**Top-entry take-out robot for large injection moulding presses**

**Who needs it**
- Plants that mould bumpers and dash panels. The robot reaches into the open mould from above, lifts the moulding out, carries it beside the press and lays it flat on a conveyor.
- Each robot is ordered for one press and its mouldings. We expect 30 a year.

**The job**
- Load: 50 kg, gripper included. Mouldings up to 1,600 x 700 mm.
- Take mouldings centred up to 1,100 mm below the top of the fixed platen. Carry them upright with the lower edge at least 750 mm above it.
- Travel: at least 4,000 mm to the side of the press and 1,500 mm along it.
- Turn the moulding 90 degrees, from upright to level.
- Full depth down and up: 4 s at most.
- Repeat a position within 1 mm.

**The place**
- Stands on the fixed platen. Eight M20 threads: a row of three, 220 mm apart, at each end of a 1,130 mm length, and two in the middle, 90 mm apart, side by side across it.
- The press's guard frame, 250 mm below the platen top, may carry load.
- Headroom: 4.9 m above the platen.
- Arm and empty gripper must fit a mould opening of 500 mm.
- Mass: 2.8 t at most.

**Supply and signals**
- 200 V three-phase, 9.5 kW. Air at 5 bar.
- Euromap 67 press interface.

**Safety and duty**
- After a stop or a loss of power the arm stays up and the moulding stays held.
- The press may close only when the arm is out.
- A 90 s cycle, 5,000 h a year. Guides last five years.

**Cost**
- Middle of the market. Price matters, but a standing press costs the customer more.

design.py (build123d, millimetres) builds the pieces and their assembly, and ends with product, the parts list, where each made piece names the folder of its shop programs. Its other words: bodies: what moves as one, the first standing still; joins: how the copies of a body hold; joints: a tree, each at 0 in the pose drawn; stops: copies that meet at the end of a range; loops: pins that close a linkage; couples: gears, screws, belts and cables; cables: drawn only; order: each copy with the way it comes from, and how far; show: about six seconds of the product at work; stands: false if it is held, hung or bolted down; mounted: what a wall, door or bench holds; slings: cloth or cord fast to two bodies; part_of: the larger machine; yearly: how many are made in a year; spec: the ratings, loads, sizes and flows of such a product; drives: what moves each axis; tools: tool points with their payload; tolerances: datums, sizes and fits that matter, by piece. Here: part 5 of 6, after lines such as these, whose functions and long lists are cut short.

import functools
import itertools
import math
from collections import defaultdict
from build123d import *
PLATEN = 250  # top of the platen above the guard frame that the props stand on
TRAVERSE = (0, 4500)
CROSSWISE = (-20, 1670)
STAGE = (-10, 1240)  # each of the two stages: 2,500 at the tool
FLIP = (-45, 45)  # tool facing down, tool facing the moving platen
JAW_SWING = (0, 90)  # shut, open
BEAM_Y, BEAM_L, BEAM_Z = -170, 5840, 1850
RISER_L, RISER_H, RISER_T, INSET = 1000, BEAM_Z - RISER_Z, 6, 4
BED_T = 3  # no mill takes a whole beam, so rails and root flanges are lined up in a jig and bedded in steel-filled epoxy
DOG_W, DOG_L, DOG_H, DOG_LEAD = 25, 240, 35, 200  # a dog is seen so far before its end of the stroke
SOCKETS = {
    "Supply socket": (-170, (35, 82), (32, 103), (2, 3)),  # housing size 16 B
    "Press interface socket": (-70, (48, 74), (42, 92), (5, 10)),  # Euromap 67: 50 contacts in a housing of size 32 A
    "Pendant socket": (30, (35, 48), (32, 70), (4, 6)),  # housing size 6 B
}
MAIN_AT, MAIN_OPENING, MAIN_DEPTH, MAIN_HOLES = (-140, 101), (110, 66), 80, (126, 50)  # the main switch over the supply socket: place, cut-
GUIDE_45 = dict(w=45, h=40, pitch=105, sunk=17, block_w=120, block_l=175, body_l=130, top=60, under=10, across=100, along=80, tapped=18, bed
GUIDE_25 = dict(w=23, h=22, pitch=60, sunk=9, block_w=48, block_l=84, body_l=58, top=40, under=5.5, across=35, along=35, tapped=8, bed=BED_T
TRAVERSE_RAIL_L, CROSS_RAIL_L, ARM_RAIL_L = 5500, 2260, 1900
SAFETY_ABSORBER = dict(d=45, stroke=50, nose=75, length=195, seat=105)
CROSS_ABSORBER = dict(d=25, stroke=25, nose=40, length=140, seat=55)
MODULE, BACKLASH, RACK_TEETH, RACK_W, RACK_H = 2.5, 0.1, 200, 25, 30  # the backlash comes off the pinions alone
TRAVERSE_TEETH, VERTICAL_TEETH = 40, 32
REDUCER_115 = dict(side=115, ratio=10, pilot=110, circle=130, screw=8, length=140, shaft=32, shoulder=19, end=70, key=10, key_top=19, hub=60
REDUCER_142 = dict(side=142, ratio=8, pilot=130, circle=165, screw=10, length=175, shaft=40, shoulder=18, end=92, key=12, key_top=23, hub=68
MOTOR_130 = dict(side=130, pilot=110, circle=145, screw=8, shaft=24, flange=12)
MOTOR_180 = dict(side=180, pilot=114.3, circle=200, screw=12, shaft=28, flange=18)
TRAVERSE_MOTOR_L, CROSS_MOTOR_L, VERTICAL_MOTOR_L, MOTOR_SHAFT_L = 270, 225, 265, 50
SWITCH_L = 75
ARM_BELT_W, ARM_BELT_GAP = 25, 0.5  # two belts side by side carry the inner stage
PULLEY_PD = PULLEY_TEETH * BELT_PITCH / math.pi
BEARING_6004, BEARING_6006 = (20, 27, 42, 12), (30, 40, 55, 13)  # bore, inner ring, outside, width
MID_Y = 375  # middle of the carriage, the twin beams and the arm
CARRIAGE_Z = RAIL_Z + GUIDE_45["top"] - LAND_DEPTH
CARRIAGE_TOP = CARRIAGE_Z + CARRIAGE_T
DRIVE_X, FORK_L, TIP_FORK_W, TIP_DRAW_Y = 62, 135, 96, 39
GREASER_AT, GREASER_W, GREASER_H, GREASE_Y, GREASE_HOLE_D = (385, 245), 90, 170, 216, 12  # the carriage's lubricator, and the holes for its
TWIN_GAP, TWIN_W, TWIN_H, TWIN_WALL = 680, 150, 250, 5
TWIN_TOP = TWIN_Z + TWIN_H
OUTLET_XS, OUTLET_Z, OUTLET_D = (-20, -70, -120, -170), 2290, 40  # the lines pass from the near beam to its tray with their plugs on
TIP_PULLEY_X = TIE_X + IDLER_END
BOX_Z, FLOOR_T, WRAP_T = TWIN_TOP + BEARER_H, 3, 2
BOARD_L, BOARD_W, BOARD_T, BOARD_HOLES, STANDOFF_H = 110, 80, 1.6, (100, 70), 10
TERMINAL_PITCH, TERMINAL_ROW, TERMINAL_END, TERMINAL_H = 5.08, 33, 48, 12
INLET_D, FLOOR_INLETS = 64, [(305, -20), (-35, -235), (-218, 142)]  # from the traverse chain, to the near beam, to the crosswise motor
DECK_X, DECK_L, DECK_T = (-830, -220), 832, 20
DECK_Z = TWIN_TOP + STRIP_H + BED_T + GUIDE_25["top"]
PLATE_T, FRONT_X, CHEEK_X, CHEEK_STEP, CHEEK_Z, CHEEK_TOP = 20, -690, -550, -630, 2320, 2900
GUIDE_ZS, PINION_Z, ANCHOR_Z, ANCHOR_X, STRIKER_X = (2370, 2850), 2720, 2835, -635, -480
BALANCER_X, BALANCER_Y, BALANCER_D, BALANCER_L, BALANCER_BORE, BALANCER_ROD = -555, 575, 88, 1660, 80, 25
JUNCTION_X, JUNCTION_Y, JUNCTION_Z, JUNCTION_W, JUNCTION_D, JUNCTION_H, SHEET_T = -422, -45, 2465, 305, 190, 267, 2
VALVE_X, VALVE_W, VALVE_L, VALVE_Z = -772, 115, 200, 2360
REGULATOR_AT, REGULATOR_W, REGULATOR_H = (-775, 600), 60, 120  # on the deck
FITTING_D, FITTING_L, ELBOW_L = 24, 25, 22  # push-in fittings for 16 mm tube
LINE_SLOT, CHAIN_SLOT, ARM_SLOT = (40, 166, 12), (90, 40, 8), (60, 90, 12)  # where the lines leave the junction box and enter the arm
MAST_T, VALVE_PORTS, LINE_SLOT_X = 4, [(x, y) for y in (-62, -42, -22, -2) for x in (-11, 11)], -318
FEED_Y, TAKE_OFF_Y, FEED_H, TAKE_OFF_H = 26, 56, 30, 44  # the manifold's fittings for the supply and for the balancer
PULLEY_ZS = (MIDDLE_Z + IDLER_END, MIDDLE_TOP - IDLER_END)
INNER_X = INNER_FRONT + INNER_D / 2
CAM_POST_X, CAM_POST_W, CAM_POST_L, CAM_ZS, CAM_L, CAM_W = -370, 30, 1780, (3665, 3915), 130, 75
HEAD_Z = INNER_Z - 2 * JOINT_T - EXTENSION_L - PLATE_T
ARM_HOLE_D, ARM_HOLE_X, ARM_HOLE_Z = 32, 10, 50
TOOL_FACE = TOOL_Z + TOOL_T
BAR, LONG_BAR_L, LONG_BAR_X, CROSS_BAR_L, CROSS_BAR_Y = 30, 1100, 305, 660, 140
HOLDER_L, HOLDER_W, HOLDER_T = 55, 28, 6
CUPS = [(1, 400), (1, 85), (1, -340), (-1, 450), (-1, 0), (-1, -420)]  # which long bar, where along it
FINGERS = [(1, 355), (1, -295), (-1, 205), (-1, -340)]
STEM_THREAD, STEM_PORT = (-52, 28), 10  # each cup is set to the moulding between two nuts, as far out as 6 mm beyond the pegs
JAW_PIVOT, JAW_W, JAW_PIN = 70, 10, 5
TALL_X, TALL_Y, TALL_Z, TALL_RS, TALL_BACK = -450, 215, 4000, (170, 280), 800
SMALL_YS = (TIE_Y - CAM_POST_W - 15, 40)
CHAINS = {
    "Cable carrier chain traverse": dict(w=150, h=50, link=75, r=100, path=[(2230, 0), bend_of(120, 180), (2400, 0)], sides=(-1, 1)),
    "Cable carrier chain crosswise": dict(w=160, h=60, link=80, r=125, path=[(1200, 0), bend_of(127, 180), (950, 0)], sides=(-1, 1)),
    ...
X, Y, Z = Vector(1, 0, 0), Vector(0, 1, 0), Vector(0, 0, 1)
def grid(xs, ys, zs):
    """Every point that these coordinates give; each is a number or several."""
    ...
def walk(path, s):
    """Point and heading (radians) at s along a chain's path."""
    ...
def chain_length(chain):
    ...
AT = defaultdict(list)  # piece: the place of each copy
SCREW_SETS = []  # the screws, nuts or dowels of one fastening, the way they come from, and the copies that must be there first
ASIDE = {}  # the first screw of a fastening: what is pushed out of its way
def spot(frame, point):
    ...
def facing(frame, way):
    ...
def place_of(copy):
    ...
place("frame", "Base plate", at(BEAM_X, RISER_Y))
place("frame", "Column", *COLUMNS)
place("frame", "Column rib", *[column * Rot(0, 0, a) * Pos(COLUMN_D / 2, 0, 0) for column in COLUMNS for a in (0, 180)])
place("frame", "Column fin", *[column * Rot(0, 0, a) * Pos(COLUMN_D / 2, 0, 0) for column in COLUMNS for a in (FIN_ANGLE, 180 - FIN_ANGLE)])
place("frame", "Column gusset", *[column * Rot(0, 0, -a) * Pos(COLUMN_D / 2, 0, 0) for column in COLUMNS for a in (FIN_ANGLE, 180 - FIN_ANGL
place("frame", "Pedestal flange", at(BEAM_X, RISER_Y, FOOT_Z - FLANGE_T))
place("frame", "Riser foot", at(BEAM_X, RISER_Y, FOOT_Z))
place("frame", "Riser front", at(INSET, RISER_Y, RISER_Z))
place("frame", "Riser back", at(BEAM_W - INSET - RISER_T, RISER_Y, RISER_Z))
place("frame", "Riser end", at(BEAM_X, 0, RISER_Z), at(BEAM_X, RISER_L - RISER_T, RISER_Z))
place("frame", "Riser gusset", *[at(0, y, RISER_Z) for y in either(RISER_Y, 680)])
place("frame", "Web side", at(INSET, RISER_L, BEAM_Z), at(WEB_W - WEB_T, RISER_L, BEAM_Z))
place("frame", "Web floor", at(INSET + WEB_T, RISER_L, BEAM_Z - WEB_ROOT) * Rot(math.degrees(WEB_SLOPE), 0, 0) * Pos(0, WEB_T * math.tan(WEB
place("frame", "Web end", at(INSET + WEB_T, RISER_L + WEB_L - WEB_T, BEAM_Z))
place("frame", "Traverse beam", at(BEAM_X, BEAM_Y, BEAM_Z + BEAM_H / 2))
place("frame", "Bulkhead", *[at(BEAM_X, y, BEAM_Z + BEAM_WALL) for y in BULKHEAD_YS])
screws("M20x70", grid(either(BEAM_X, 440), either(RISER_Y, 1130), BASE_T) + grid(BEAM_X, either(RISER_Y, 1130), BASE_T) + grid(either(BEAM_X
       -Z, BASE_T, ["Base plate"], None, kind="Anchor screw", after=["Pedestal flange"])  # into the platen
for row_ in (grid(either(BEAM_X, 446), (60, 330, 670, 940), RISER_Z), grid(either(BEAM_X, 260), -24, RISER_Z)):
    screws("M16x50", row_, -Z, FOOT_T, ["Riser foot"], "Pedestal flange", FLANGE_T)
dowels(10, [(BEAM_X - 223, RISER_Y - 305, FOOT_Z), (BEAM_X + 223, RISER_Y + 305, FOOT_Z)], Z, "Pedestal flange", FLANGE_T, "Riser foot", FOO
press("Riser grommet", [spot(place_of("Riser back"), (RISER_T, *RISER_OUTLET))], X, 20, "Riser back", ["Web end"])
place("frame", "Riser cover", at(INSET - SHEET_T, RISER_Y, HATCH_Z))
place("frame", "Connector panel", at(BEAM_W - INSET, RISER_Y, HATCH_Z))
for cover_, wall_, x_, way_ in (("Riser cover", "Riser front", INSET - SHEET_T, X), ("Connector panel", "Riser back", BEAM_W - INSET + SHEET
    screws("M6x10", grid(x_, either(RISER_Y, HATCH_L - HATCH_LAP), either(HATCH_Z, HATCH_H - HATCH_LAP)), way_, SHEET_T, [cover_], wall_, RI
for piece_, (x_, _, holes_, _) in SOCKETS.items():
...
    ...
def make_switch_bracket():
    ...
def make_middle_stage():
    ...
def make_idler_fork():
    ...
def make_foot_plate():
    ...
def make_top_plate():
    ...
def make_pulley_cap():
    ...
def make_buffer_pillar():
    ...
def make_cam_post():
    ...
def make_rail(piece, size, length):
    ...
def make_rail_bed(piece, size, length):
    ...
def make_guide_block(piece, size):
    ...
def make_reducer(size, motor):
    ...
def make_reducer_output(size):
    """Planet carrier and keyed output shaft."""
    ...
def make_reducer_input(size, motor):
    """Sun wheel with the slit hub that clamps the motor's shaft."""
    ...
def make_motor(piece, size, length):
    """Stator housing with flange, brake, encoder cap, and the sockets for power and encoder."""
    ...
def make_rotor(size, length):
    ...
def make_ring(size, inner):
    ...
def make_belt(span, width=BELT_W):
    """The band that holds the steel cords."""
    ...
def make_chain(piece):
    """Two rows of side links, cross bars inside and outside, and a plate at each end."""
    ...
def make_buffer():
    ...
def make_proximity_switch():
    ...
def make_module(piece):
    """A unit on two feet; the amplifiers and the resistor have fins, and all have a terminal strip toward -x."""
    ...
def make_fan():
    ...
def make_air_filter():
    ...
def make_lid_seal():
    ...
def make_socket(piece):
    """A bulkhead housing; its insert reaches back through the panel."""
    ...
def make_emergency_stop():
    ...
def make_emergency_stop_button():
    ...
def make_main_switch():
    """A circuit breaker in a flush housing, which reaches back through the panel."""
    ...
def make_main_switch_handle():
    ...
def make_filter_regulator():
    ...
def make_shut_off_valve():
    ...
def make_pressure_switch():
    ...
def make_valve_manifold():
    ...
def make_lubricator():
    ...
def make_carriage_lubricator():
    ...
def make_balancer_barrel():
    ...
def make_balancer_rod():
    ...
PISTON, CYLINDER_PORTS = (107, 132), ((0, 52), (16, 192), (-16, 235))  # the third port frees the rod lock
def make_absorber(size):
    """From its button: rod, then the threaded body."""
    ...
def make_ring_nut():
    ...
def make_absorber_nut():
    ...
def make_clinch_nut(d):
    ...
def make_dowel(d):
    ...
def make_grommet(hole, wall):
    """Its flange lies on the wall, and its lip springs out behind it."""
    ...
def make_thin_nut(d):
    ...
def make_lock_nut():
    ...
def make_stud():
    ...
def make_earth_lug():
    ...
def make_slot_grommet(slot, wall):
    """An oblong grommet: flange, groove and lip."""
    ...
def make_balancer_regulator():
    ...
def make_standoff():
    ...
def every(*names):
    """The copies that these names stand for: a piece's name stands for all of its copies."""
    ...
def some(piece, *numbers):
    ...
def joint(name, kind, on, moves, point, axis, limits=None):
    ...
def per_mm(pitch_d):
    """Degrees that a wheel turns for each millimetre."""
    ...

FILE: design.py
JOINTS = [
    joint("traverse", "slide", "frame", "carriage", place_of("Guide block 45"), Y, TRAVERSE),
    joint("crosswise", "slide", "carriage", "slide", place_of("Crosswise guide block"), -X, CROSSWISE),
    joint("vertical", "slide", "slide", "middle", place_of("Arm guide block-1"), -Z, STAGE),
    joint("telescope", "slide", "middle", "inner", place_of("Arm guide block-5"), -Z, STAGE),
    joint("flip", "hinge", "inner", "wrist", PIVOT, Y, FLIP),
    joint("cylinder swing", "hinge", "inner", "wrist barrel", CYLINDER, Y, (-3, 3)),  # as far as the crank swings it
    joint("cylinder stroke", "slide", "wrist barrel", "wrist rod", CYLINDER, facing(CYLINDER, Z), CYLINDER_STROKE),
    joint("tip pulley", "hinge", "carriage", "tip pulley", place_of("Idler pulley-1"), -Y),
    joint("lower pulley", "hinge", "middle", "lower pulley", place_of("Idler pulley-2"), Y),
    joint("upper pulley", "hinge", "middle", "upper pulley", place_of("Idler pulley-3"), Y),
    *[joint(jaw, "hinge", "wrist", jaw, frame * Pos(0, 0, JAW_PIVOT), facing(frame, Y), JAW_SWING) for jaw, frame in zip(JAWS, AT["Gripper finger"])],
]
COUPLES = [
    {"follows": "traverse wheel", "drive": "traverse", "ratio": per_mm(TRAVERSE_TEETH * MODULE), "between": ["Traverse pinion-1", "Rack-1"]},
    {"follows": "crosswise wheel", "drive": "crosswise", "ratio": per_mm(PULLEY_PD), "between": ["Drive pulley-1", "Belt clamp-1"], "belt": "Crosswise belt-1"},
    {"follows": "tip pulley", "drive": "crosswise wheel", "between": ["Idler pulley-1", "Drive pulley-1"], "belt": "Crosswise belt-1"},
    {"follows": "vertical wheel", "drive": "vertical", "ratio": per_mm(VERTICAL_TEETH * MODULE), "between": ["Vertical pinion-1", "Rack-4"]},
    {"follows": "upper pulley", "drive": "vertical", "ratio": per_mm(PULLEY_PD), "between": ["Idler pulley-3", "Belt clamp-2"], "belt": "Doubling belt-1"},
    {"follows": "lower pulley", "drive": "upper pulley", "between": ["Idler pulley-2", "Idler pulley-3"], "belt": "Doubling belt-2"},
    {"follows": "telescope", "drive": "vertical", "ratio": 1, "between": ["Belt clamp-3", "Belt clamp-2"], "belt": "Doubling belt-1"},
]
for axis_, body_, frame_, way_, reducer_, k_ in (("traverse", "carriage", TRAVERSE_DRIVE, Z, REDUCER_115, 1), ("crosswise", "carriage", CROSS_DRIVE, -Y, REDUCER_115, 2), ("vertical", "slide", VERTICAL_DRIVE, X, REDUCER_142, 1)):
    JOINTS += [joint(f"{axis_} {part}", "hinge", body_, f"{axis_} {part}", frame_, way_) for part in ("wheel", "rotor")]
    COUPLES.append({"follows": f"{axis_} rotor", "drive": f"{axis_} wheel", "ratio": reducer_["ratio"], "between": [f"Reducer {reducer_['side']} {end}-{k_}" for end in ("input", "output")], "unit": True})

# ---------------------------------------------------------------- order of assembly
def put(way, travel, *names):
    """From one way, or from a list of ways with a travel for each."""
    moves = {"path": [list(w * t) for w, t in zip(way, travel)]} if isinstance(way, list) else {"from": list(way), "travel": travel}
    return {"put": [copy for name in names for copy in ([name] if name[0] == "@" else every(name))]} | moves


def laid(how, *names):
    return {"put": every(*names), "in_place": how}


GROUPS, DRIVEN = {}, set()


def with_screws(*steps):
    """The screws of each fastening go in as soon as all that they hold is there."""
    there, result = set(), []
    for step in steps:
        result.append(step)
        for name in step.get("put", ()):
            there |= GROUPS[name] if name[0] == "@" else {name}
        for k, (copies, way, travel, needed) in enumerate(SCREW_SETS):
            if k not in DRIVEN and needed <= there:
                DRIVEN.add(k)
                there.update(copies)
                result.append(put(way, travel, *copies) | ASIDE.get(copies[0], {}))
    return result, there


def built(name, way, travel, *steps):
    """A group that is built aside, then put in."""
    steps, GROUPS["@" + name] = with_screws(*steps)
    return {"group": name, "steps": steps}, put(way, travel, "@" + name)


def with_nuts(name, way, travel):
    """A sheet gets its clinch nuts and studs on the bench."""
    return built(name.lower(), way, travel, put(Z, 10, name))


def drive_steps(axis, frame, reducer, number):
    back = facing(frame, -Z)
    return put(back, 10, *[f"Reducer {reducer}{part}-{number}" for part in ("", " output", " input")]), put(back, 70, f"{axis} motor", f"{axis} motor rotor")


def rim_steps(k):
    return [put(facing(place_of(rim), Z), 10, rim) for rim in some("Pulley flange", 2 * k + 1, 2 * k + 2)]


def idler_steps(k, way, shaft):
    rings = lambda n: (f"Bearing 6004 outer ring-{n}", f"Bearing 6004 inner ring-{n}")
    steps = [step for side, n in ((-Y, 2 * k - 1), (Y, 2 * k)) for step in (put(side, 20, *rings(n)), put(side, 20, f"Idler spacer-{n}"))]
    return *built(f"idler {k}", way, 110, put(Z, 10, f"Idler pulley-{k}"), *steps, *rim_steps(k)), put(Y, 170, shaft)


def twin_beam_steps(k, beam, *fittings):
    return built(beam.lower(), Z, 100, put(Z, 10, beam), put(-Z, 40, f"Root flange-{k}"), put(-X, 40, f"Twin beam nose-{k}"), put(-X, 40, f"Twin beam end-{k}"),
                 put(-Z, 40, *some("Beam pad", 2 * k - 1, 2 * k)), put(Z, 40, f"Crosswise rail seat-{k}", f"Box bearer-{k}", *fittings))


def bar_steps(bar, way):
    axis, k = facing(place_of(bar), Z), 2 * ["Long bar-1", "Cross bar-1", "Long bar-2", "Cross bar-2"].index(bar)
    return built(bar.lower(), way, 50, put(Z, 10, bar), put(axis, LONG_BAR_L, *NUTS[bar]), put(axis, 20, f"Bar plug-{k + 1}"), put(-axis, 20, f"Bar plug-{k + 2}"))


FACE = facing(TOOL, Z)
ORDER, _ = with_screws(
    *built("pedestal", Z, 100, put(Z, 10, "Base plate"), put(Z, 50, "Column"), put(Z, 50, "Column rib", "Column fin", "Column gusset"), put(Z, 50, "Pedestal flange")),
    *built("beam", Z, 100, put(Z, 10, "Riser foot"), put(Z, 50, "Riser front", "Riser back"), put(Z, RISER_H + 10, "Riser end"),
           *built("tube", Z, 50, put(Z, 10, "Traverse beam"), put(Y, BEAM_L, "Bulkhead")), put(-X, 60, "Riser gusset"),
           put(-X, 30, "Web side-1"), put(X, 30, "Web side-2"), put(-Z, 30, "Web floor"), put(Y, 30, "Web end"), put(Z, 50, "Traverse rail seat", "Rack seat"),
           put(Z, 50, "Traverse stop", "Strike block", "Zone cam", *some("Switch dog", 1, 2))),
    *built("props", -X, 400, put(Z, 10, "Short sill", "Long sill"), put(Z, 70, "Cross sill"), put(Z, 50, "Post"), put(Z - X, 50, "Short brace", "Long brace"), put(Z, 50, "Post cap")),
    put(-X, 60, "Riser cover"), *with_nuts("Traverse chain tray-1", X, 50), put(X, 50, "Traverse chain tray-2"),
    laid("poured", "Traverse rail bed"), *[put(Z, 80, f"Traverse rail-{k}", *some("Guide block 45", 2 * k - 1, 2 * k)) for k in (1, 2)],
    put(Y, 20, "Buffer-1"), put(-Y, 20, "Buffer-2"), *[put(Z, 30, f"Rack-{k}") for k in (1, 2, 3)],
    *built("carriage", Z, 100, put(Z, 10, "Carriage plate"), put(Z, 50, "Bridge"), put(Z, 50, "Drive bracket"),
           *[step for k, way in ((1, -Y), (2, Y)) for step in built(f"absorber {k}", -Z, 30, put(Z, 10, f"Absorber block-{k}"), put(way, 100, f"Safety absorber-{k}"))]),
    put(Z, 80, *some("Proximity switch", 1, 2), "Safety switch-1"), put(Z, 30, "Chain arm", "Carriage lubricator"),
    *built("crosswise drive", Y, 90, *drive_steps("Crosswise", CROSS_DRIVE, 115, 2)), *built("drive pulley", -Y, 70, put(Z, 10, "Drive pulley"), *rim_steps(0)),
    *built("traverse drive", Z, 110, *drive_steps("Traverse", TRAVERSE_DRIVE, 115, 1), put(-Z, 90, "Motor plate"), put(-Z, 70, "Traverse pinion")),
    laid("poured", "Flange bed"), *twin_beam_steps(1, "Near beam", *some("Switch dog", 3, 4)), *twin_beam_steps(2, "Far beam", "Crosswise stop"),
    put(-X, 100, "Crosswise absorber-1"), put(X, 100, "Crosswise absorber-2"),
    *built("tie", -X, 140, put(Z, 10, "Tip tie"), put(X, 30, "Tip strut")),
    laid("poured", "Crosswise rail bed"), *[put(Z, 50, f"Crosswise rail-{k}", *some("Crosswise guide block", 2 * k - 1, 2 * k)) for k in (1, 2)],
    put(X, 50, "Idler fork"), *idler_steps(1, Z, "Tip shaft"), laid("wound", "Crosswise belt"),
    *built("deck", Z, 80, put(Z, 10, "Deck"), put(Z, 30, "Deck gusset"), put(-Z, 30, "Striker", "Box hanger"), *with_nuts("Belt anchor-1", -Z, 30)),
    put(Y, 100, "Belt clamp-1"), put(Z, 80, *some("Proximity switch", 3, 4)),
    *built("telescope", Z, 720,
           put(Z, 10, "Middle stage"), put(Z, 30, "Top plate"), *idler_steps(2, -X, "Idler shaft-1"), *idler_steps(3, -X, "Idler shaft-2"), laid("wound", "Doubling belt"),
           put(-X, 40, "Pulley cap"), put(-Y, 30, "Post bracket"), put(X, 150, "Belt clamp-3"),
           *built("inner stage", X, 150, *built("arm tube", X, 10, put(Z, 10, "Inner stage"), put(-Z, 30, "Arm flange")),
                  *[put(-X, 50, f"Arm rail-{k}", *some("Arm guide block", 2 * k - 1, 2 * k)) for k in (3, 4)], *with_nuts("Belt spacer", -X, 30), put(Y, 30, "Catch")),
           put(-Y, 130, "Belt clamp-2"), *with_nuts("Rack-4", -X, 40),
           put(-Y, 50, "Arm rail-1", *some("Arm guide block", 1, 2)), put(Y, 50, "Arm rail-2", *some("Arm guide block", 3, 4)), put(-Y, 50, "Near cheek"), put(Y, 50, "Far cheek"),
           put(-Z, 30, "Buffer pillar-2"), put(-Z, 30, "Buffer-4"), put(-Y, 50, "Cam post"), put(Y, 20, *some("Switch cam", 1, 2)), put(-Y, 20, "Switch cam-3")),
    put(-Y, 80, "Proximity switch-6"), *with_nuts("Belt anchor-2", -X, 80),
    *built("vertical drive", -X, 130, *drive_steps("Vertical", VERTICAL_DRIVE, 142, 1), put(X, 110, "Front plate"), put(X, 90, "Vertical pinion")),
    put(-Z, 90, "Valve manifold"), put(-Z, 160, "Valve box"), put(Z, 60, "Balancer regulator"),
    *built("bottom", -X, 230, put(Z, 10, "Bottom plate"), put(Z, 90, "Lubricator")), put(Z, 720, "Balancer barrel", "Balancer rod"),
    *built("foot", -X, 280, put(Z, 10, "Foot plate"), put(Z, 30, "Buffer pillar-1"), put(Z, 30, "Buffer-3")),
    *built("catch absorber", [Z, X], [900, 400], put(Z, 10, "Safety absorber-3")),
    put(Z, 50, "Switch bracket"), *[step for name in ("Chain mast", "Small chain bracket") for step in with_nuts(name, Z, 50)], put(Z, 300, "Chain hanger"), put(Z, 20, "Arm lid"),
    put(X, 60, "Proximity switch-5", "Safety switch-2"),
    *built("extension", -Z, 50, put(Z, 10, "Arm extension"), put(Z, 30, "Extension flange"), put(-Z, 30, "Wrist head")),
    *built("wrist", -Z, 50,
           put(Z, 10, "Tool flange"), put(-FACE, 30, "Swivel arm"), put(Z, 100, "Wrist cylinder", "Wrist cylinder rod", "Cylinder switch"), put(Y, 110, "Crank pin"), put(Y, 210, "Pivot shaft", "Cylinder pin"),
           *[step for k, side, plate in ((1, -1, "Near fork plate"), (2, 1, "Far fork plate")) for step in (
               put(side * Y, 80, f"Pivot spacer-{k}", f"Cylinder spacer-{k}"),
               *built(plate.lower(), side * Y, 40, put(Z, 10, plate), put(side * Y, 20, f"Bearing 6006 outer ring-{k}", f"Bearing 6006 inner ring-{k}")), put(side * Y, 20, f"Bearing cap-{k}"))],
           *[step for k, way in ((1, -Z), (2, -X)) for step in built(f"wrist stop {k}", Y, 40, put(Z, 10, f"Absorber holder-{k}"), put(way, 70, f"Shock absorber-{k}", f"Stop screw-{k}"))],
           put(Y, 40, "Coupling strip"), put(Z, 70, "Gripper socket")),
    put(-X, 30, "Wrist cover"),
    *built("gripper", FACE, 50,
           put(Z, 10, "Tool plate"), *bar_steps("Cross bar-1", FACE), *bar_steps("Cross bar-2", FACE), *bar_steps("Long bar-1", -FACE), *bar_steps("Long bar-2", -FACE),
           put(FACE, 30, "Holder"), put(FACE, 70, "Cup stem"), put(FACE, 30, "Suction cup"), put(FACE, 130, "Gripper finger", "Gripper finger jaw"), put(-FACE, 30, "Vacuum ejector"),
           *with_nuts("Nest", FACE, 50)),
    *with_nuts("Near tray", -Z, 40), put(-Z, 40, "Far tray"),
    *built("driver box", Z, 200, put(Z, 10, "Box floor"), put(-Z, 20, *some("Standoff", 1, 2, 3, 4), "Braking resistor"), put(Z, 20, "Interface board-1"), put(Z, 50, *list(MODULES)[:-1])),
    put(Y + Z, 25, "Motor collar-2"), put(Z - Y, 25, "Motor collar-1"),
    *built("junction box", -Y, 50, put(Z, 10, "Junction box"), put(Y, 20, *some("Standoff", 5, 6, 7, 8)), put(-Y, 20, "Interface board-2")),
    *[laid("threaded", name) for name in CHAINS],
    *built("connector panel", X, 100, put(X, 10, "Connector panel"), put(X, 30, *SOCKETS), put(X, 30, "Emergency stop", "Emergency stop button"), put(X, 100, "Main switch", "Main switch handle")),
    put(X, 30, "Filter regulator", "Shut-off valve"), put(Z, 20, "Pressure switch"), put(-Y, 200, "Junction box lid"),
    *built("hood", Z, 320, put(Z, 10, "Box hood"), put(-X, 50, "Fan"), put(X, 20, "Air filter"), put(Z, 320, "Lid seal")), put(-Y, 110, "Box lid-1"), put(Y, 110, "Box lid-2"),
    put(-Y, 210, "Beam cap left-1", "Beam cap right-1"), put(Y, 210, "Beam cap left-2", "Beam cap right-2"), put(-Y, 40, "Beam panel-1"), put(Y, 40, "Beam panel-2"),
    put(-X, 210, "Tip cap left", "Tip cap right"), put(-X, 40, "Tip panel"),
)


# ---------------------------------------------------------------- cables and tubes
CABLES = []
SHEATH, GREY_SHEATH, AIR, EARTH = "black rubber", "grey rubber", "#2a56b0 plastic", "#9ab82e plastic"


def cable(d, finish, *stretches):
    """A stretch is the points in a chain, or a body and the corners that the cable rounds on it."""
    through = []
    for stretch in stretches:
        if isinstance(stretch, list):
            through += stretch
            continue
        body, *corners = [c if isinstance(c, (str, Vector)) else Vector(c) + PLATEN * Z for c in stretch]
        ways = [(b - a).normalized() for a, b in zip(corners, corners[1:])]
        through.append((body, corners[0], ways[0]))
        for a, b, c, u, v in zip(corners, corners[1:], corners[2:], ways, ways[1:]):
            back = min(4 * d * max(math.tan(math.radians(u.get_angle(v)) / 2), 0.5), 0.48 * (b - a).length * (2 if a is corners[0] else 1), 0.48 * (c - b).length * (2 if c is corners[-1] else 1))
            through += [(body, b - u * back, u), (body, b + v * back, v)]
        through.append((body, corners[-1], ways[-1]))
    CABLES.append({"d": d, "finish": finish, "through": [[body, list(point), list(way)] for body, point, way in through]})


def carried(kind, lane, first, loop, last, backward=False):
    """The points of a cable in a chain, so far beside its middle."""
    name = f"Cable carrier chain {kind}"
    path, frame = CHAINS[name]["path"], place_of(name)
    starts, end = [0, *itertools.accumulate(length for length, _ in path)], chain_length(CHAINS[name])
    bends = sorted({round(s + length * k / n, 3) for s, (length, turn) in zip(starts, path) if turn > 0 for n in [math.ceil(turn / 45)] for k in range(n + 1)})
    marks = [(first, 20), *[(first if s < 100 else loop, s) for s in bends], (last, end - 210), (last, end - 20)]
    points = [(body, spot(frame, (x, y, lane)), facing(frame, (math.cos(a), math.sin(a), 0))) for body, s in marks for x, y, a in [walk(path, s)]]
    return [(body, point, -way) for body, point, way in reversed(points)] if backward else points


def port(unit, y, z):
    """A terminal on the face of a unit in the driver box."""
    return spot(place_of(unit), (-MODULES[unit][1][0] / 2, y, z))


def to_port(unit, y, z, x):
    """The last two corners of a cable that comes along the box at x."""
    end = port(unit, y, z)
    return Vector(x, end.Y, end.Z), end


def to_top(unit, x, y, z):
    """The last two corners of a cable that comes down on a unit from the height z."""
    end = spot(place_of(unit), (x, y, MODULES[unit][1][2]))
    return Vector(end.X, end.Y, z + PLATEN), end


def to_terminal(frame, row, k, height=45):
    """The last two corners of a cable that ends on an interface board: row 1 the inputs, -1 the outputs, 0 supply and bus."""
    x, y = (TERMINAL_PITCH * (k - 3.5), row * TERMINAL_ROW) if row else (-TERMINAL_END, TERMINAL_PITCH * (1.5 - k))
    return spot(frame, (x, y, STANDOFF_H + height)), spot(frame, (x, y, STANDOFF_H + BOARD_T + TERMINAL_H))


def to_socket(axis, size, length, encoder):
    """The last two corners of a cable that ends on a motor."""
    x, z = (size["side"] / 2 + 12, 18 - length) if encoder else (size["side"] / 2 + 28, 60 - length)
    return spot(place_of(f"{axis} motor"), (x + 48, 0, z)), spot(place_of(f"{axis} motor"), (x, 0, z))


def from_switch(copy, length):
    return [spot(place_of(copy), (0, 0, SWITCH_L + z)) for z in (0, length)]


def from_main_switch(x):
    """The first two corners of a cable that leaves the back of the main switch."""
    return [spot(MAIN_SWITCH, (x, 0, -MAIN_DEPTH - z)) for z in (0, 60)]


def on_tool(*points):
    return [spot(TOOL, point) for point in points]


def up_the_chain(lane, *start):
    """From the riser through the traverse chain and round under the driver box."""
    x, high = TRAVERSE_CHAIN_X + lane, CARRIAGE_TOP + CHAIN_ARM_T + 25
    *corners, (y, z) = start
    return ("frame", *corners, (x, y, z), (x, y, CHAIN_LOW), (x, 480, CHAIN_LOW)), carried("traverse", lane, "frame", "frame", "carriage"), ("carriage", (x, 320, high), (x, 240, high))


# From the supply socket to the main switch; from the connector panel and the pressure switch to the driver box
cable(14, SHEATH, ("frame", *[spot(place_of("Supply socket"), (0, 0, -z)) for z in (14, MAIN_DEPTH + 60)], *from_main_switch(-30)[::-1]))
for d_, lane_, source_, outlet_, inlet_, end_ in (
        (14, -56, "Main switch", (364, 1775), (712, 345, 2580), [(360, 345, 2580), *to_port("Contactor", 0, 40, 360)]),
        (16, -36, "Press interface socket", (383, 1765), (728, 369, 2580), [(728, 790, 2580), *to_top("Press terminals", 118, -10, 2580)]),
        (10, -18, "Pendant socket", (380, 1790), (744, 352, 2600), [(750, 812, 2600), *to_top("Press terminals", 118, 12, 2600)]),
        (7, -4, "Emergency stop", (398, 1780), (710, 364, 2690), [(710, 635, 2690), *to_top("Safety relay", 44, 0, 2690)]),
        (5, 8, "Pressure switch", (300, 1880), (730, 336, 2755), [(730, 336 + 80, 2755), *to_terminal(BOX_BOARD, 1, 5, 262)])):
    if source_ == "Pressure switch":
        start_ = spot(REGULATOR, (68, 80, 66)), spot(REGULATOR, (68, outlet_[1] - 1760, 66))
    elif source_ == "Main switch":
        start_ = *from_main_switch(0), (280, *outlet_)
    else:
        start_ = place_of(source_).position - (14 if source_ in SOCKETS else 0) * X, place_of(source_).position - 120 * X, (280, *outlet_)
    *fixed_, moving_ = up_the_chain(lane_, *start_, outlet_)
    under_ = 2350 - lane_
    cable(d_, SHEATH, *fixed_, (*moving_, (TRAVERSE_CHAIN_X + lane_, 240, under_), (*inlet_[:2], under_), inlet_, *end_))

# Inside the driver box: supply, DC bus and field bus
for d_, one_, other_, x_ in (
        (10, ("Contactor", -18, 70), ("Traverse amplifier", 25, 190), 375), (8, ("Contactor", -6, 70), ("Crosswise amplifier", 20, 140), 388), (12, ("Contactor", 8, 70), ("Vertical amplifier", 35, 210), 345),
        (6, ("Contactor", 20, 70), ("Power supply", 18, 90), 405), (6, ("Power supply", -5, 60), ("Control unit", 15, 50), 435),
        (8, ("Vertical amplifier", -30, 40), ("Crosswise amplifier", 20, 40), 420), (8, ("Crosswise amplifier", -20, 40), ("Traverse amplifier", 25, 40), 420),
        (5, ("Control unit", -15, 120), ("Vertical amplifier", 10, 150), 425), (5, ("Vertical amplifier", -30, 150), ("Crosswise amplifier", 20, 110), 425), (5, ("Crosswise amplifier", -20, 110), ("Traverse amplifier", 25, 140), 425)):
    cable(d_, GREY_SHEATH, ("carriage", *to_port(*one_, x_)[::-1], *to_port(*other_, x_)))
cable(8, GREY_SHEATH, ("carriage", *to_port("Vertical amplifier", 35, 170, 330)[::-1], (352, 122, 2590), (386, 122, 2550), (386, 122, 2430), (322, 200, 2430), *to_port("Braking resistor", 0, 15, 322)))
cable(7, GREY_SHEATH, ("carriage", *to_port("Power supply", -20, 100, 315)[::-1], (315, 125, 2586), (305, 125, 2531)))
cable(5, GREY_SHEATH, ("carriage", (280, 125, 2531), (280, 125, 2690), (680, 70, 2690), (730, 70, 2690), (752, 56, 2707)))
cable(6, GREY_SHEATH, ("carriage", (170, 125, 2531), (170, 125, 2630), *to_terminal(BOX_BOARD, 0, 0, 137)))
cable(5, GREY_SHEATH, ("carriage", *to_port("Control unit", -5, 130, 400)[::-1], *to_terminal(BOX_BOARD, 0, 3, 123)))

# The safety circuits and the brakes
for d_, one_, other_, z_ in (
        (7, ("Press terminals", 105, 0), ("Safety relay", 35, 0), 2675), (7, ("Press terminals", 90, 0), ("Guard relay", 20, 0), 2660), (6, ("Press terminals", 75, 0), ("Mould area relay", 5, 0), 2640),
        (12, ("Press terminals", -10, 0), ("Control unit", 10, 0), 2700), (6, ("Safety relay", 5, 0), ("Guard relay", 5, 0), 2635), (5, ("Guard relay", -10, 0), ("Mould area relay", -10, 0), 2635),
        (5, ("Terminal block", 30, 15), ("Safety relay", -10, 0), 2750), (5, ("Terminal block", 15, 15), ("Guard relay", -25, 0), 2765),
        (5, ("Guard relay", -32, 0), ("Brake relay", 35, 0), 2630), (5, ("Brake relay", 15, 0), ("Vertical amplifier", -55, 0), 2772),
        (5, ("Brake relay", 3, 0), ("Crosswise amplifier", -67, 0), 2772), (5, ("Brake relay", -9, 0), ("Traverse amplifier", -79, 0), 2772)):
    cable(d_, GREY_SHEATH, ("carriage", *to_top(*one_, z_)[::-1], *to_top(*other_, z_)))
cable(5, GREY_SHEATH, ("carriage", *to_port("Safety relay", 0, 60, 570)[::-1], (570, 635, 2615), *to_top("Contactor", 30, 0, 2615)))
cable(5, GREY_SHEATH, ("carriage", *to_port("Safety relay", 0, 30, 560)[::-1], (560, 585, 2516), (415, 585, 2516), *to_port("Vertical amplifier", 45, 30, 415)))
cable(5, SHEATH, ("carriage", *from_switch("Safety switch-1", 60), (205, 536, 2400), (205, 536, 2525), (330, 540, 2525), *to_port("Mould area relay", 0, 39, 400)))

# Earth: from the socket to panel and riser, and by the supply cable's own core to the floor and hood of the driver box
cable(4, EARTH, ("frame", place_of("Supply socket").position - 14 * X - 25 * Z, (355, 330, 1500), (360, 315, 1475), *PANEL_EARTH))
cable(4, EARTH, ("frame", *PANEL_EARTH[::-1], (360, 300, 1490), (360, 225, 1490), *RISER_EARTH))
cable(4, EARTH, ("carriage", (525, 655, 2510), (550, 655, 2510), (560, 715, 2510), (700, 715, 2510), (740, 715, 2495), *FLOOR_EARTH))
cable(4, EARTH, ("carriage", *FLOOR_EARTH[::-1], (765, 715, 2530), (770, 640, 2610), (787, 580, 2633), *HOOD_EARTH))

# Traverse and crosswise motors, traverse switches, and the carriage's grease
for d_, encoder_, y_ in ((12, False, -22), (8, True, 0)):
    near_, socket_ = to_socket("Traverse", MOTOR_130, TRAVERSE_MOTOR_L, encoder_)
    cable(d_, SHEATH, ("carriage", socket_, near_, (near_.X, y_ - 15, 2600), port("Traverse amplifier", y_, 114)))
    near_, socket_ = to_socket("Crosswise", MOTOR_130, CROSS_MOTOR_L, encoder_)
    cable(d_ - 2, SHEATH, ("carriage", socket_, near_, (near_.X, min(near_.Y, 525), 2470), (near_.X, min(near_.Y, 525), 2555), (372 + y_, 480, 2555), *to_port("Crosswise amplifier", y_, 70, 372 + y_)))
cable(5, SHEATH, ("carriage", *from_switch("Proximity switch-1", 60), (140, 470, 2280), (218, 500, 2330), (218, 500, 2538), *to_terminal(BOX_BOARD, 1, 2)))
cable(5, SHEATH, ("carriage", *from_switch("Proximity switch-2", 60), (222, 520, 2330), (222, 520, 2538), *to_terminal(BOX_BOARD, 1, 3)))
cable(5, SHEATH, ("carriage", spot(GREASER, (0, GREASER_W / 2, 40)), (GREASER_AT[0], 470, 2230), (192, 498, 2340), (192, 498, 2530), *to_terminal(BOX_BOARD, -1, 1, 37)))
for k_, (x_, y_) in enumerate(GREASE_HOLES):  # to the inner end of each block, and over the rack's teeth
    z_, side_ = CARRIAGE_TOP + 20 + 5 * k_, math.copysign(1, y_ - MID_Y)
    start_ = spot(GREASER, (-20 if k_ == 4 else 10 * k_ - 25, side_ * GREASER_W / 2, z_ - CARRIAGE_TOP))
    corners_ = [(start_.X, y_, z_)] if abs(start_.X - x_) > 20 and k_ < 4 else [(start_.X, 175, z_), (x_, 175, z_)] if k_ == 4 else []
    block_ = [(x_, y_, CARRIAGE_Z - 8), (x_, MID_Y + side_ * (TWIN_GAP - GUIDE_45["block_l"]) / 2, CARRIAGE_Z - 8)] if k_ < 4 else [(x_, y_, CARRIAGE_Z)]
    cable(4, "clear", ("carriage", start_, *corners_, (x_, y_, z_), *block_))

# Through the near beam and the crosswise chain to the junction box, and on over the deck
DECK_LANE = 86


def through_beam(k, lane, rise=0):
    """A line from the open root of the near beam through outlet k to the junction box."""
    x, y, z, chain_y = OUTLET_XS[k], 20 * k + 25, OUTLET_Z + rise, CROSS_CHAIN_Y + lane
    return ("carriage", (390, y, z), (x, y, z), (x, chain_y, z), (-270, chain_y, 2243), (-325, chain_y, 2243)), carried("crosswise", lane, "carriage", "carriage", "slide")


def to_beam(k, x, y, rise=0):
    """From the floor of the driver box to the root of the near beam."""
    under = 2420 - 15 * k + rise
    return (x, y, under), (520 - rise, y, under), (520 - rise, 20 * k + 25, OUTLET_Z + rise), (410, 20 * k + 25, OUTLET_Z + rise)


def out_of_box(lane, z):
    """From the crosswise chain across the junction box to the slot in its back."""
    y = CROSS_CHAIN_Y + lane
    return (-570, y, 2497), (-480, y, 2497), (LINE_SLOT_X, min(y, -130), z)


def to_valves(x, y, z, top=12):
    """From the slot along the deck, round the gusset, and down to a port of the manifold."""
    return (LINE_SLOT_X, DECK_LANE, z), (VALVE_X + x, DECK_LANE, z), (VALVE_X + x, MID_Y + y, z), (VALVE_X + x, MID_Y + y, DECK_Z + top)


for k_, d_, lane_, encoder_, z_, x_ in ((0, 14, -48, False, 2652, 372), (1, 8, -20, True, 2665, 398)):
    near_, socket_ = to_socket("Vertical", MOTOR_180, VERTICAL_MOTOR_L, encoder_)
    cable(d_, SHEATH, ("carriage", *to_port("Vertical amplifier", 25 * k_ - 5, 110, x_)[::-1], (x_, 140, 2545), *to_beam(k_, x_, 140)), *through_beam(k_, lane_),
          ("slide", *out_of_box(lane_, z_), (LINE_SLOT_X, DECK_LANE, z_), (near_.X, DECK_LANE, z_ + 40), (near_.X, 250, PINION_Z), socket_))
cable(10, SHEATH, ("carriage", (230, 125, 2531), (230, 125, 2610), (385, 158, 2610), *to_beam(2, 385, 158)), *through_beam(2, 8),
      ("slide", (-570, CROSS_CHAIN_Y + 8, 2497), (-470, CROSS_CHAIN_Y + 8, 2497), *to_terminal(JUNCTION_BOARD, 0, 1, 65)))
*fixed_, moving_ = up_the_chain(45, spot(REGULATOR, (100 + FITTING_L, 18, 66)), (462, 260, 1778), (330, 1850))
cable(16, AIR, *fixed_, (*moving_, (570, 85, OUTLET_Z), (410, 85, OUTLET_Z)), *through_beam(3, 48), ("slide", *out_of_box(48, 2635), *to_valves(0, FEED_Y, 2635, FEED_H)))
cable(7, SHEATH, ("slide", *to_terminal(JUNCTION_BOARD, -1, 2, 60)[::-1], (LINE_SLOT_X, -115, 2618), *to_valves(*VALVE_PORTS[7], 2618)))
LOOP_X, LOOP_Z = DECK_X[0] - 85, DECK_Z + TAKE_OFF_H
cable(16, AIR, ("slide", (VALVE_X - ELBOW_L, MID_Y + TAKE_OFF_Y, LOOP_Z), (LOOP_X, MID_Y + TAKE_OFF_Y, LOOP_Z), (LOOP_X, REGULATOR_AT[1], LOOP_Z), spot(BALANCER_REGULATOR, (-REGULATOR_W / 2 - FITTING_L, 0, TAKE_OFF_H - DECK_T))))
cable(16, AIR, ("slide", (*REGULATOR_AT, DECK_Z - FITTING_L), (*REGULATOR_AT, CHEEK_Z + 22), (-690, BALANCER_Y, CHEEK_Z + 22), (BALANCER_X - BALANCER_D / 2 - FITTING_L, BALANCER_Y, CHEEK_Z + 22)))
cable(5, SHEATH, ("slide", (VALVE_X + 42, 345, 2500), (-704, 345, 2500), (-704, 345, 2345)))
cable(4, "clear", ("slide", (-704, 404, 2345), (-704, 404, 2380), (-648, 404, 2420), (-648, 404, 2550), (-662, 410, 2590), (-662, 456, 2630), (-630, 456, 2672)))  # grease for the vertical rack


def to_input(k, z):
    return (LINE_SLOT_X, CROSS_SWITCH_Y, z), (LINE_SLOT_X, -100, z), *to_terminal(JUNCTION_BOARD, 1, k)


for k_, z_ in ((3, 2676), (4, 2683)):
    cable(5, SHEATH, ("slide", *from_switch(f"Proximity switch-{k_}", z_ - (TWIN_TOP + DOG_H + 2 + SWITCH_L)), *to_input(2, z_)))
tail_, near_ = from_switch("Proximity switch-5", 30)
cable(5, SHEATH, ("slide", tail_, near_, (near_.X, 120, 2697), (LINE_SLOT_X, 40, 2697), *to_input(3, 2697)))
tail_, near_ = from_switch("Safety switch-2", 22)
cable(5, SHEATH, ("carriage", *to_port("Mould area relay", 0, 70, 405)[::-1], (405, 330, 2545), (403, 155, 2545), *to_beam(2, 403, 155, 11)), *through_beam(2, 24, 11),
      ("slide", *out_of_box(24, 2690), (LINE_SLOT_X, 40, 2690), (near_.X, 120, 2690), near_, tail_))
SMALL_X = CAM_POST_X - 9
cable(5, SHEATH, ("middle", *from_switch("Proximity switch-6", 25), (SMALL_X, SMALL_YS[0], HOME_Z), (SMALL_X, SMALL_YS[0], 3240)), carried("small", -9, "middle", "middle", "slide"),
      ("slide", (SMALL_X, SMALL_YS[1], 2590), (SMALL_X, SMALL_YS[1], 2555), (-337, SMALL_YS[1], 2555), (-337, SMALL_YS[1], 2704), *to_input(4, 2704)))


# Up the tall chain and down inside the inner stage
def down_the_arm(k, start, *end):
    """Line k of nine. Under the chain's end it turns up again, and in a bundle of three by three it arches behind the wing into the arm."""
    column, row = divmod(k, 3)
    lane, x, y, inside = TALL_X + 9 * k - 36, TALL_X + 3 + 8.5 * column, TALL_Y + 36 + 8 * row, (INNER_X + 8.5 * column, MID_Y + 9 - 9 * row)
    low, top = TALL_Z - 60 - 9 * row, INNER_TOP + 75 - 9 * row
    return (("slide", *start, (lane, -72, 2695), (lane, -70, 2745)), carried("tall", lane - TALL_X, "inner", "middle", "slide", backward=True),
            ("inner", (lane, TALL_Y, TALL_Z - 5), (lane, TALL_Y, low), (x, y, low), (x, y, top), (x, MID_Y - 55, top), (*inside, top), (*inside, 1900), *end))


def from_valves(valve, k, z):
    return *to_valves(*VALVE_PORTS[valve], z)[::-1], (LINE_SLOT_X, -135, z), (TALL_X + 9 * k - 36, -135, z)


def from_input(terminal, k):
    return *to_terminal(JUNCTION_BOARD, 1, terminal, 60)[::-1], (TALL_X + 9 * k - 36, -115, 2685)


def to_coupling(k):
    """Out of the extension, in an arch to the top of a coupling."""
    x, z, top = INNER_X + 9 * math.cos(1.25 * k), HEAD_Z + PLATE_T + ARM_HOLE_Z + 9 * math.sin(1.25 * k), spot(COUPLINGS, (0, COUPLING_YS[k], 46))
    return (x, 400, z + 70), (x, 400, z), (x, 475, z), top + (90 + 14 * k) * Z, top


def on_barrel(x, y, z):
    return "wrist barrel", spot(CYLINDER, (x, y, 15)), spot(CYLINDER, (x, y, z))


for k_, port_, d_, z_, (x_, depth_) in zip((1, 4, 2), (5, 6, 4), (8, 8, 6), (2599, 2608, 2590), CYLINDER_PORTS):
    cable(d_, AIR, *down_the_arm(k_, from_valves(port_, k_, z_), *grid(INNER_X - 18, MID_Y + 0.9 * x_, (1680, 1620))), on_barrel(x_, -61, depth_ - 7))
cable(4, SHEATH, *down_the_arm(5, from_input(7, 5), *grid(INNER_X - 8, MID_Y + 20, (1680, 1620))), on_barrel(32, -56, CYLINDER_SWITCH_ZS[0] - 14))
cable(4, SHEATH, ("wrist barrel", *[spot(CYLINDER, (32, -56, z)) for z in (CYLINDER_SWITCH_ZS[0] + 14, CYLINDER_SWITCH_ZS[1] - 14)]))
for port_, k_ in enumerate((0, 3, 6, 7)):
    cable(6, SHEATH, *down_the_arm(k_, from_valves(port_, k_, 2562 + 7 * port_), *to_coupling(port_)))
cable(5, SHEATH, *down_the_arm(8, from_input(5, 8), *to_coupling(4)))


# Loose tubes from the couplings to the gripper, and along its bars
def from_coupling(k):
    foot = spot(COUPLINGS, (0, COUPLING_YS[k], -46))
    return "inner", foot, foot - 50 * Z, foot + Vector(10, 40, -110)


def stem(side, y, back=0):
    return side * (LONG_BAR_X - HOLDER_L), y, TOOL_FACE + HOLDER_T + STEM_THREAD[0] - STEM_PORT / 2 - back


def finger(side, y, back=0):
    return side * (LONG_BAR_X + HOLDER_L), y, TOOL_FACE + HOLDER_T - 120 - back


for k_, d_, finish_ in ((0, 6, AIR), (1, 6, SHEATH), (4, 5, SHEATH)):
    z_ = 105 - 10 * min(k_, 2)
    cable(d_, finish_, from_coupling(k_), ("wrist", *on_tool((-60, 250 + 20 * k_, 20), (-172, 200, z_), (-172, -160, z_), (-142, -160, z_))))
cable(6, SHEATH, from_coupling(2), ("wrist", *on_tool((200, 400, -20), finger(*FINGERS[0], 40), finger(*FINGERS[0]))))
cable(6, SHEATH, from_coupling(3), ("wrist", *on_tool((-120, 330, -10), finger(*FINGERS[2], 40), finger(*FINGERS[2]))))
for (side_, y_), (_, to_) in (FINGERS[:2], FINGERS[2:]):
    x_ = side_ * LONG_BAR_X
    cable(6, SHEATH, ("wrist", *on_tool(finger(side_, y_ - 4, -8), finger(side_, y_ - 45, -8), (x_, y_ - 90, 98), (x_, to_ + 90, 98), finger(side_, to_ + 45, -8), finger(side_, to_ + 4, -8))))
for (side_, y_), (_, to_) in (CUPS[0:2], CUPS[1:3], CUPS[3:5], CUPS[4:6]):
    x_, _, z_ = stem(side_, y_)
    cable(6, AIR, ("wrist", *on_tool((x_, y_ - 5, z_), (x_, y_ - 60, z_), (x_ - 25 * side_, (y_ + to_) / 2, z_), (x_, to_ + 60, z_), (x_, to_ + 5, z_))))
cable(6, AIR, ("wrist", *on_tool((-74, -170, 70), (0, -170, 70), (170, -330, 40), stem(*CUPS[2], 50), stem(*CUPS[2], STEM_PORT / 2))))
cable(6, AIR, ("wrist", *on_tool(stem(1, CUPS[2][1] - 5), stem(1, CUPS[2][1] - 70), (110, -470, 40), (-110, -500, 40), stem(-1, CUPS[5][1] - 70), stem(-1, CUPS[5][1] - 5))))

def copies(piece, shape):
    return [where * shape for where in AT[piece]]


if __name__ == "__main__":
    assembly = Compound(children=[
        *copies("Base plate", make_base_plate()),  # Base plate
        *copies("Column", make_column()),  # Column
        *copies("Column rib", make_column_rib()),  # Column rib
        *copies("Column fin", make_column_fin()),  # Column fin
        *copies("Column gusset", make_column_gusset()),  # Column gusset
        *copies("Pedestal flange", make_pedestal_flange()),  # Pedestal flange
        *copies("Riser foot", make_riser_foot()),  # Riser foot
        *copies("Riser front", make_riser_front()),  # Riser front
        *copies("Riser back", make_riser_back()),  # Riser back
        *copies("Riser end", make_riser_end()),  # Riser end
        *copies("Riser gusset", make_riser_gusset()),  # Riser gusset
        *copies("Web side", make_web_side()),  # Web side
        *copies("Web floor", make_web_floor()),  # Web floor
        *copies("Web end", make_web_end()),  # Web end
        *copies("Traverse beam", make_traverse_beam()),  # Traverse beam
        *copies("Bulkhead", make_bulkhead()),  # Bulkhead
        *copies("Dowel 10x40", make_dowel(10)),  # Dowel 10x40
        *copies("Riser grommet", make_grommet(INLET_D, RISER_T)),  # Riser grommet
        *copies("Riser cover", make_riser_cover()),  # Riser cover
        *copies("Connector panel", make_connector_panel()),  # Connector panel
        *copies("Supply socket", make_socket("Supply socket")),  # Supply socket
        *copies("Clinch nut M5", make_clinch_nut(5)),  # Clinch nut M5
        *copies("Press interface socket", make_socket("Press interface socket")),  # Press interface socket
        *copies("Pendant socket", make_socket("Pendant socket")),  # Pendant socket
        *copies("Clinch nut M4", make_clinch_nut(4)),  # Clinch nut M4
        *copies("Emergency stop", make_emergency_stop()),  # Emergency stop
        *copies("Emergency stop button", make_emergency_stop_button()),  # Emergency stop button
        *copies("Main switch", make_main_switch()),  # Main switch
        *copies("Main switch handle", make_main_switch_handle()),  # Main switch handle
        *copies("Earth lug", make_earth_lug()),  # Earth lug
        *copies("Stud", make_stud()),  # Stud
        *copies("Lock nut", make_lock_nut()),  # Lock nut
        *copies("Filter regulator", make_filter_regulator()),  # Filter regulator
        *copies("Shut-off valve", make_shut_off_valve()),  # Shut-off valve
        *copies("Pressure switch", make_pressure_switch()),  # Pressure switch
        *copies("Beam cap left", make_beam_cap_left()),  # Beam cap left
        *copies("Beam cap right", make_beam_cap_right()),  # Beam cap right
        *copies("Beam panel", make_beam_panel()),  # Beam panel
        *copies("Traverse chain tray", make_traverse_chain_tray()),  # Traverse chain tray
        *copies("Post", make_post()),  # Post
        *copies("Post cap", make_post_cap()),  # Post cap
        *copies("Short sill", make_short_sill()),  # Short sill
        *copies("Short brace", make_short_brace()),  # Short brace
        *copies("Long sill", make_long_sill()),  # Long sill
        *copies("Long brace", make_long_brace()),  # Long brace
        *copies("Cross sill", make_cross_sill()),  # Cross sill
        *copies("Carriage plate", make_carriage_plate()),  # Carriage plate
        *copies("Root flange", make_root_flange()),  # Root flange
        *copies("Flange bed", root_plate("Flange bed", BED_T)),  # Flange bed
        *copies("Traverse rail seat", make_traverse_rail_seat()),  # Traverse rail seat
        *copies("Traverse rail", make_rail("Traverse rail", GUIDE_45, TRAVERSE_RAIL_L)),  # Traverse rail
        *copies("Traverse rail bed", make_rail_bed("Traverse rail bed", GUIDE_45, TRAVERSE_RAIL_L)),  # Traverse rail bed
        *copies("Guide block 45", make_guide_block("Guide block 45", GUIDE_45)),  # Guide block 45
        *copies("Rack seat", make_rack_seat()),  # Rack seat
        *copies("Rack", make_rack()),  # Rack
        *copies("Traverse stop", make_traverse_stop()),  # Traverse stop
        *copies("Buffer", make_buffer()),  # Buffer
        *copies("Strike block", make_strike_block()),  # Strike block
        *copies("Absorber block", make_absorber_block()),  # Absorber block
        *copies("Safety absorber", make_absorber(SAFETY_ABSORBER)),  # Safety absorber
        *copies("Ring nut", make_ring_nut()),  # Ring nut
        *copies("Zone cam", make_zone_cam()),  # Zone cam
        *copies("Carriage lubricator", make_carriage_lubricator()),  # Carriage lubricator
        *copies("Switch dog", make_switch_dog()),  # Switch dog
        *copies("Proximity switch", make_proximity_switch()),  # Proximity switch
        *copies("Safety switch", make_proximity_switch()),  # Safety switch
        *copies("Thin nut M12", make_thin_nut(12)),  # Thin nut M12
        *copies("Motor plate", make_motor_plate()),  # Motor plate
        *copies("Reducer 115", make_reducer(REDUCER_115, MOTOR_130)),  # Reducer 115
        *copies("Reducer 115 output", make_reducer_output(REDUCER_115)),  # Reducer 115 output
        *copies("Reducer 115 input", make_reducer_input(REDUCER_115, MOTOR_130)),  # Reducer 115 input
        *copies("Traverse motor", make_motor("Traverse motor", MOTOR_130, TRAVERSE_MOTOR_L)),  # Traverse motor
        *copies("Traverse motor rotor", make_rotor(MOTOR_130, TRAVERSE_MOTOR_L)),  # Traverse motor rotor
        *copies("Traverse pinion", make_traverse_pinion()),  # Traverse pinion
        *copies("Chain arm", make_chain_arm()),  # Chain arm
        *copies("Cable carrier chain traverse", make_chain("Cable carrier chain traverse")),  # Cable carrier chain traverse
        *copies("Bridge", make_bridge()),  # Bridge
        *copies("Drive bracket", make_drive_bracket()),  # Drive bracket
        *copies("Tip tie", make_tip_tie()),  # Tip tie
        *copies("Deck", make_deck()),  # Deck
        *copies("Tip strut", make_tip_strut()),  # Tip strut
        *copies("Near beam", make_near_beam()),  # Near beam
        *copies("Twin beam nose", make_twin_beam_nose()),  # Twin beam nose
        *copies("Twin beam end", make_twin_beam_end()),  # Twin beam end
        *copies("Crosswise rail seat", make_crosswise_rail_seat()),  # Crosswise rail seat
        *copies("Beam pad", make_beam_pad()),  # Beam pad
        *copies("Box bearer", make_box_bearer()),  # Box bearer
        *copies("Near tray", make_near_tray()),  # Near tray
        *copies("Dowel 8x20", make_dowel(8)),  # Dowel 8x20
        *copies("Crosswise rail", make_rail("Crosswise rail", GUIDE_25, CROSS_RAIL_L)),  # Crosswise rail
        *copies("Crosswise rail bed", make_rail_bed("Crosswise rail bed", GUIDE_25, CROSS_RAIL_L)),  # Crosswise rail bed
        *copies("Crosswise guide block", make_guide_block("Crosswise guide block", GUIDE_25)),  # Crosswise guide block
        *copies("Far beam", make_far_beam()),  # Far beam
        *copies("Far tray", make_far_tray()),  # Far tray
        *copies("Beam grommet", make_grommet(OUTLET_D, TWIN_WALL)),  # Beam grommet
        *copies("Tip cap left", make_tip_cap_left()),  # Tip cap left
        *copies("Tip cap right", make_tip_cap_right()),  # Tip cap right
        *copies("Tip panel", make_tip_panel()),  # Tip panel
        *copies("Crosswise motor", make_motor("Crosswise motor", MOTOR_130, CROSS_MOTOR_L)),  # Crosswise motor
        *copies("Crosswise motor rotor", make_rotor(MOTOR_130, CROSS_MOTOR_L)),  # Crosswise motor rotor
        *copies("Drive pulley", make_drive_pulley()),  # Drive pulley
        *copies("Pulley flange", make_pulley_flange()),  # Pulley flange
        *copies("Idler fork", make_idler_fork()),  # Idler fork
        *copies("Idler pulley", make_idler_pulley()),  # Idler pulley
        *copies("Bearing 6004 outer ring", make_ring(BEARING_6004, False)),  # Bearing 6004 outer ring
        *copies("Bearing 6004 inner ring", make_ring(BEARING_6004, True)),  # Bearing 6004 inner ring
        *copies("Idler spacer", make_idler_spacer()),  # Idler spacer
        *copies("Idler shaft", make_idler_shaft()),  # Idler shaft
        *copies("Tip shaft", make_tip_shaft()),  # Tip shaft
        *copies("Crosswise belt", make_belt(DRIVE_X - TIP_PULLEY_X)),  # Crosswise belt
        *copies("Belt clamp", make_belt_clamp()),  # Belt clamp
        *copies("Belt anchor", make_belt_anchor()),  # Belt anchor
        *copies("Striker", make_striker()),  # Striker

        *copies("Crosswise stop", make_crosswise_stop()),  # Crosswise stop
        *copies("Crosswise absorber", make_absorber(CROSS_ABSORBER)),  # Crosswise absorber
        *copies("Absorber nut", make_absorber_nut()),  # Absorber nut
        *copies("Box floor", make_box_floor()),  # Box floor
        *copies("Box hood", make_box_hood()),  # Box hood
        *copies("Floor grommet", make_grommet(INLET_D, FLOOR_T)),  # Floor grommet
        *copies("Box lid", make_box_lid()),  # Box lid
        *copies("Lid seal", make_lid_seal()),  # Lid seal
        *copies("Motor collar", make_motor_collar()),  # Motor collar
        *copies("Traverse amplifier", make_module("Traverse amplifier")),  # Traverse amplifier
        *copies("Crosswise amplifier", make_module("Crosswise amplifier")),  # Crosswise amplifier
        *copies("Vertical amplifier", make_module("Vertical amplifier")),  # Vertical amplifier
        *copies("Control unit", make_module("Control unit")),  # Control unit
        *copies("Power supply", make_module("Power supply")),  # Power supply
        *copies("Contactor", make_module("Contactor")),  # Contactor
        *copies("Safety relay", make_module("Safety relay")),  # Safety relay
        *copies("Guard relay", make_module("Guard relay")),  # Guard relay
        *copies("Mould area relay", make_module("Mould area relay")),  # Mould area relay
        *copies("Brake relay", make_module("Brake relay")),  # Brake relay
        *copies("Press terminals", make_module("Press terminals")),  # Press terminals
        *copies("Braking resistor", make_module("Braking resistor")),  # Braking resistor
        *copies("Terminal block", make_module("Terminal block")),  # Terminal block
        *copies("Interface board", make_interface_board()),  # Interface board
        *copies("Standoff", make_standoff()),  # Standoff
        *copies("Fan", make_fan()),  # Fan
        *copies("Air filter", make_air_filter()),  # Air filter
        *copies("Middle stage", make_middle_stage()),  # Middle stage
        *copies("Front plate", make_front_plate()),  # Front plate
        *copies("Deck gusset", make_deck_gusset()),  # Deck gusset
        *copies("Bottom plate", make_bottom_plate()),  # Bottom plate
        *copies("Near cheek", make_near_cheek()),  # Near cheek
        *copies("Arm rail", make_rail("Arm rail", GUIDE_25, ARM_RAIL_L)),  # Arm rail
        *copies("Arm guide block", make_guide_block("Arm guide block", GUIDE_25)),  # Arm guide block
        *copies("Far cheek", make_far_cheek()),  # Far cheek
        *copies("Reducer 142", make_reducer(REDUCER_142, MOTOR_180)),  # Reducer 142
        *copies("Reducer 142 output", make_reducer_output(REDUCER_142)),  # Reducer 142 output
        *copies("Reducer 142 input", make_reducer_input(REDUCER_142, MOTOR_180)),  # Reducer 142 input
        *copies("Vertical motor", make_motor("Vertical motor", MOTOR_180, VERTICAL_MOTOR_L)),  # Vertical motor
        *copies("Vertical motor rotor", make_rotor(MOTOR_180, VERTICAL_MOTOR_L)),  # Vertical motor rotor
        *copies("Vertical pinion", make_vertical_pinion()),  # Vertical pinion
        *copies("Balancer barrel", make_balancer_barrel()),  # Balancer barrel
        *copies("Balancer rod", make_balancer_rod()),  # Balancer rod
        *copies("Balancer regulator", make_balancer_regulator()),  # Balancer regulator
        *copies("Lubricator", make_lubricator()),  # Lubricator
        *copies("Valve manifold", make_valve_manifold()),  # Valve manifold
        *copies("Valve box", make_valve_box()),  # Valve box
        *copies("Box hanger", make_box_hanger()),  # Box hanger
        *copies("Chain mast", make_chain_mast()),  # Chain mast
        *copies("Junction box", make_junction_box()),  # Junction box
        *copies("Junction box lid", make_junction_box_lid()),  # Junction box lid
        *copies("Clinch nut M6", make_clinch_nut(6)),  # Clinch nut M6
        *copies("Line slot grommet", make_slot_grommet(LINE_SLOT, SHEET_T)),  # Line slot grommet
        *copies("Chain slot grommet", make_slot_grommet(CHAIN_SLOT, SHEET_T)),  # Chain slot grommet
        *copies("Cable carrier chain crosswise", make_chain("Cable carrier chain crosswise")),  # Cable carrier chain crosswise
        *copies("Small chain bracket", make_small_chain_bracket()),  # Small chain bracket
        *copies("Switch bracket", make_switch_bracket()),  # Switch bracket
        *copies("Foot plate", make_foot_plate()),  # Foot plate
        *copies("Top plate", make_top_plate()),  # Top plate
        *copies("Doubling belt", make_belt(PULLEY_ZS[1] - PULLEY_ZS[0], ARM_BELT_W)),  # Doubling belt
        *copies("Pulley cap", make_pulley_cap()),  # Pulley cap
        *copies("Buffer pillar", make_buffer_pillar()),  # Buffer pillar
        *copies("Cam post", make_cam_post()),  # Cam post
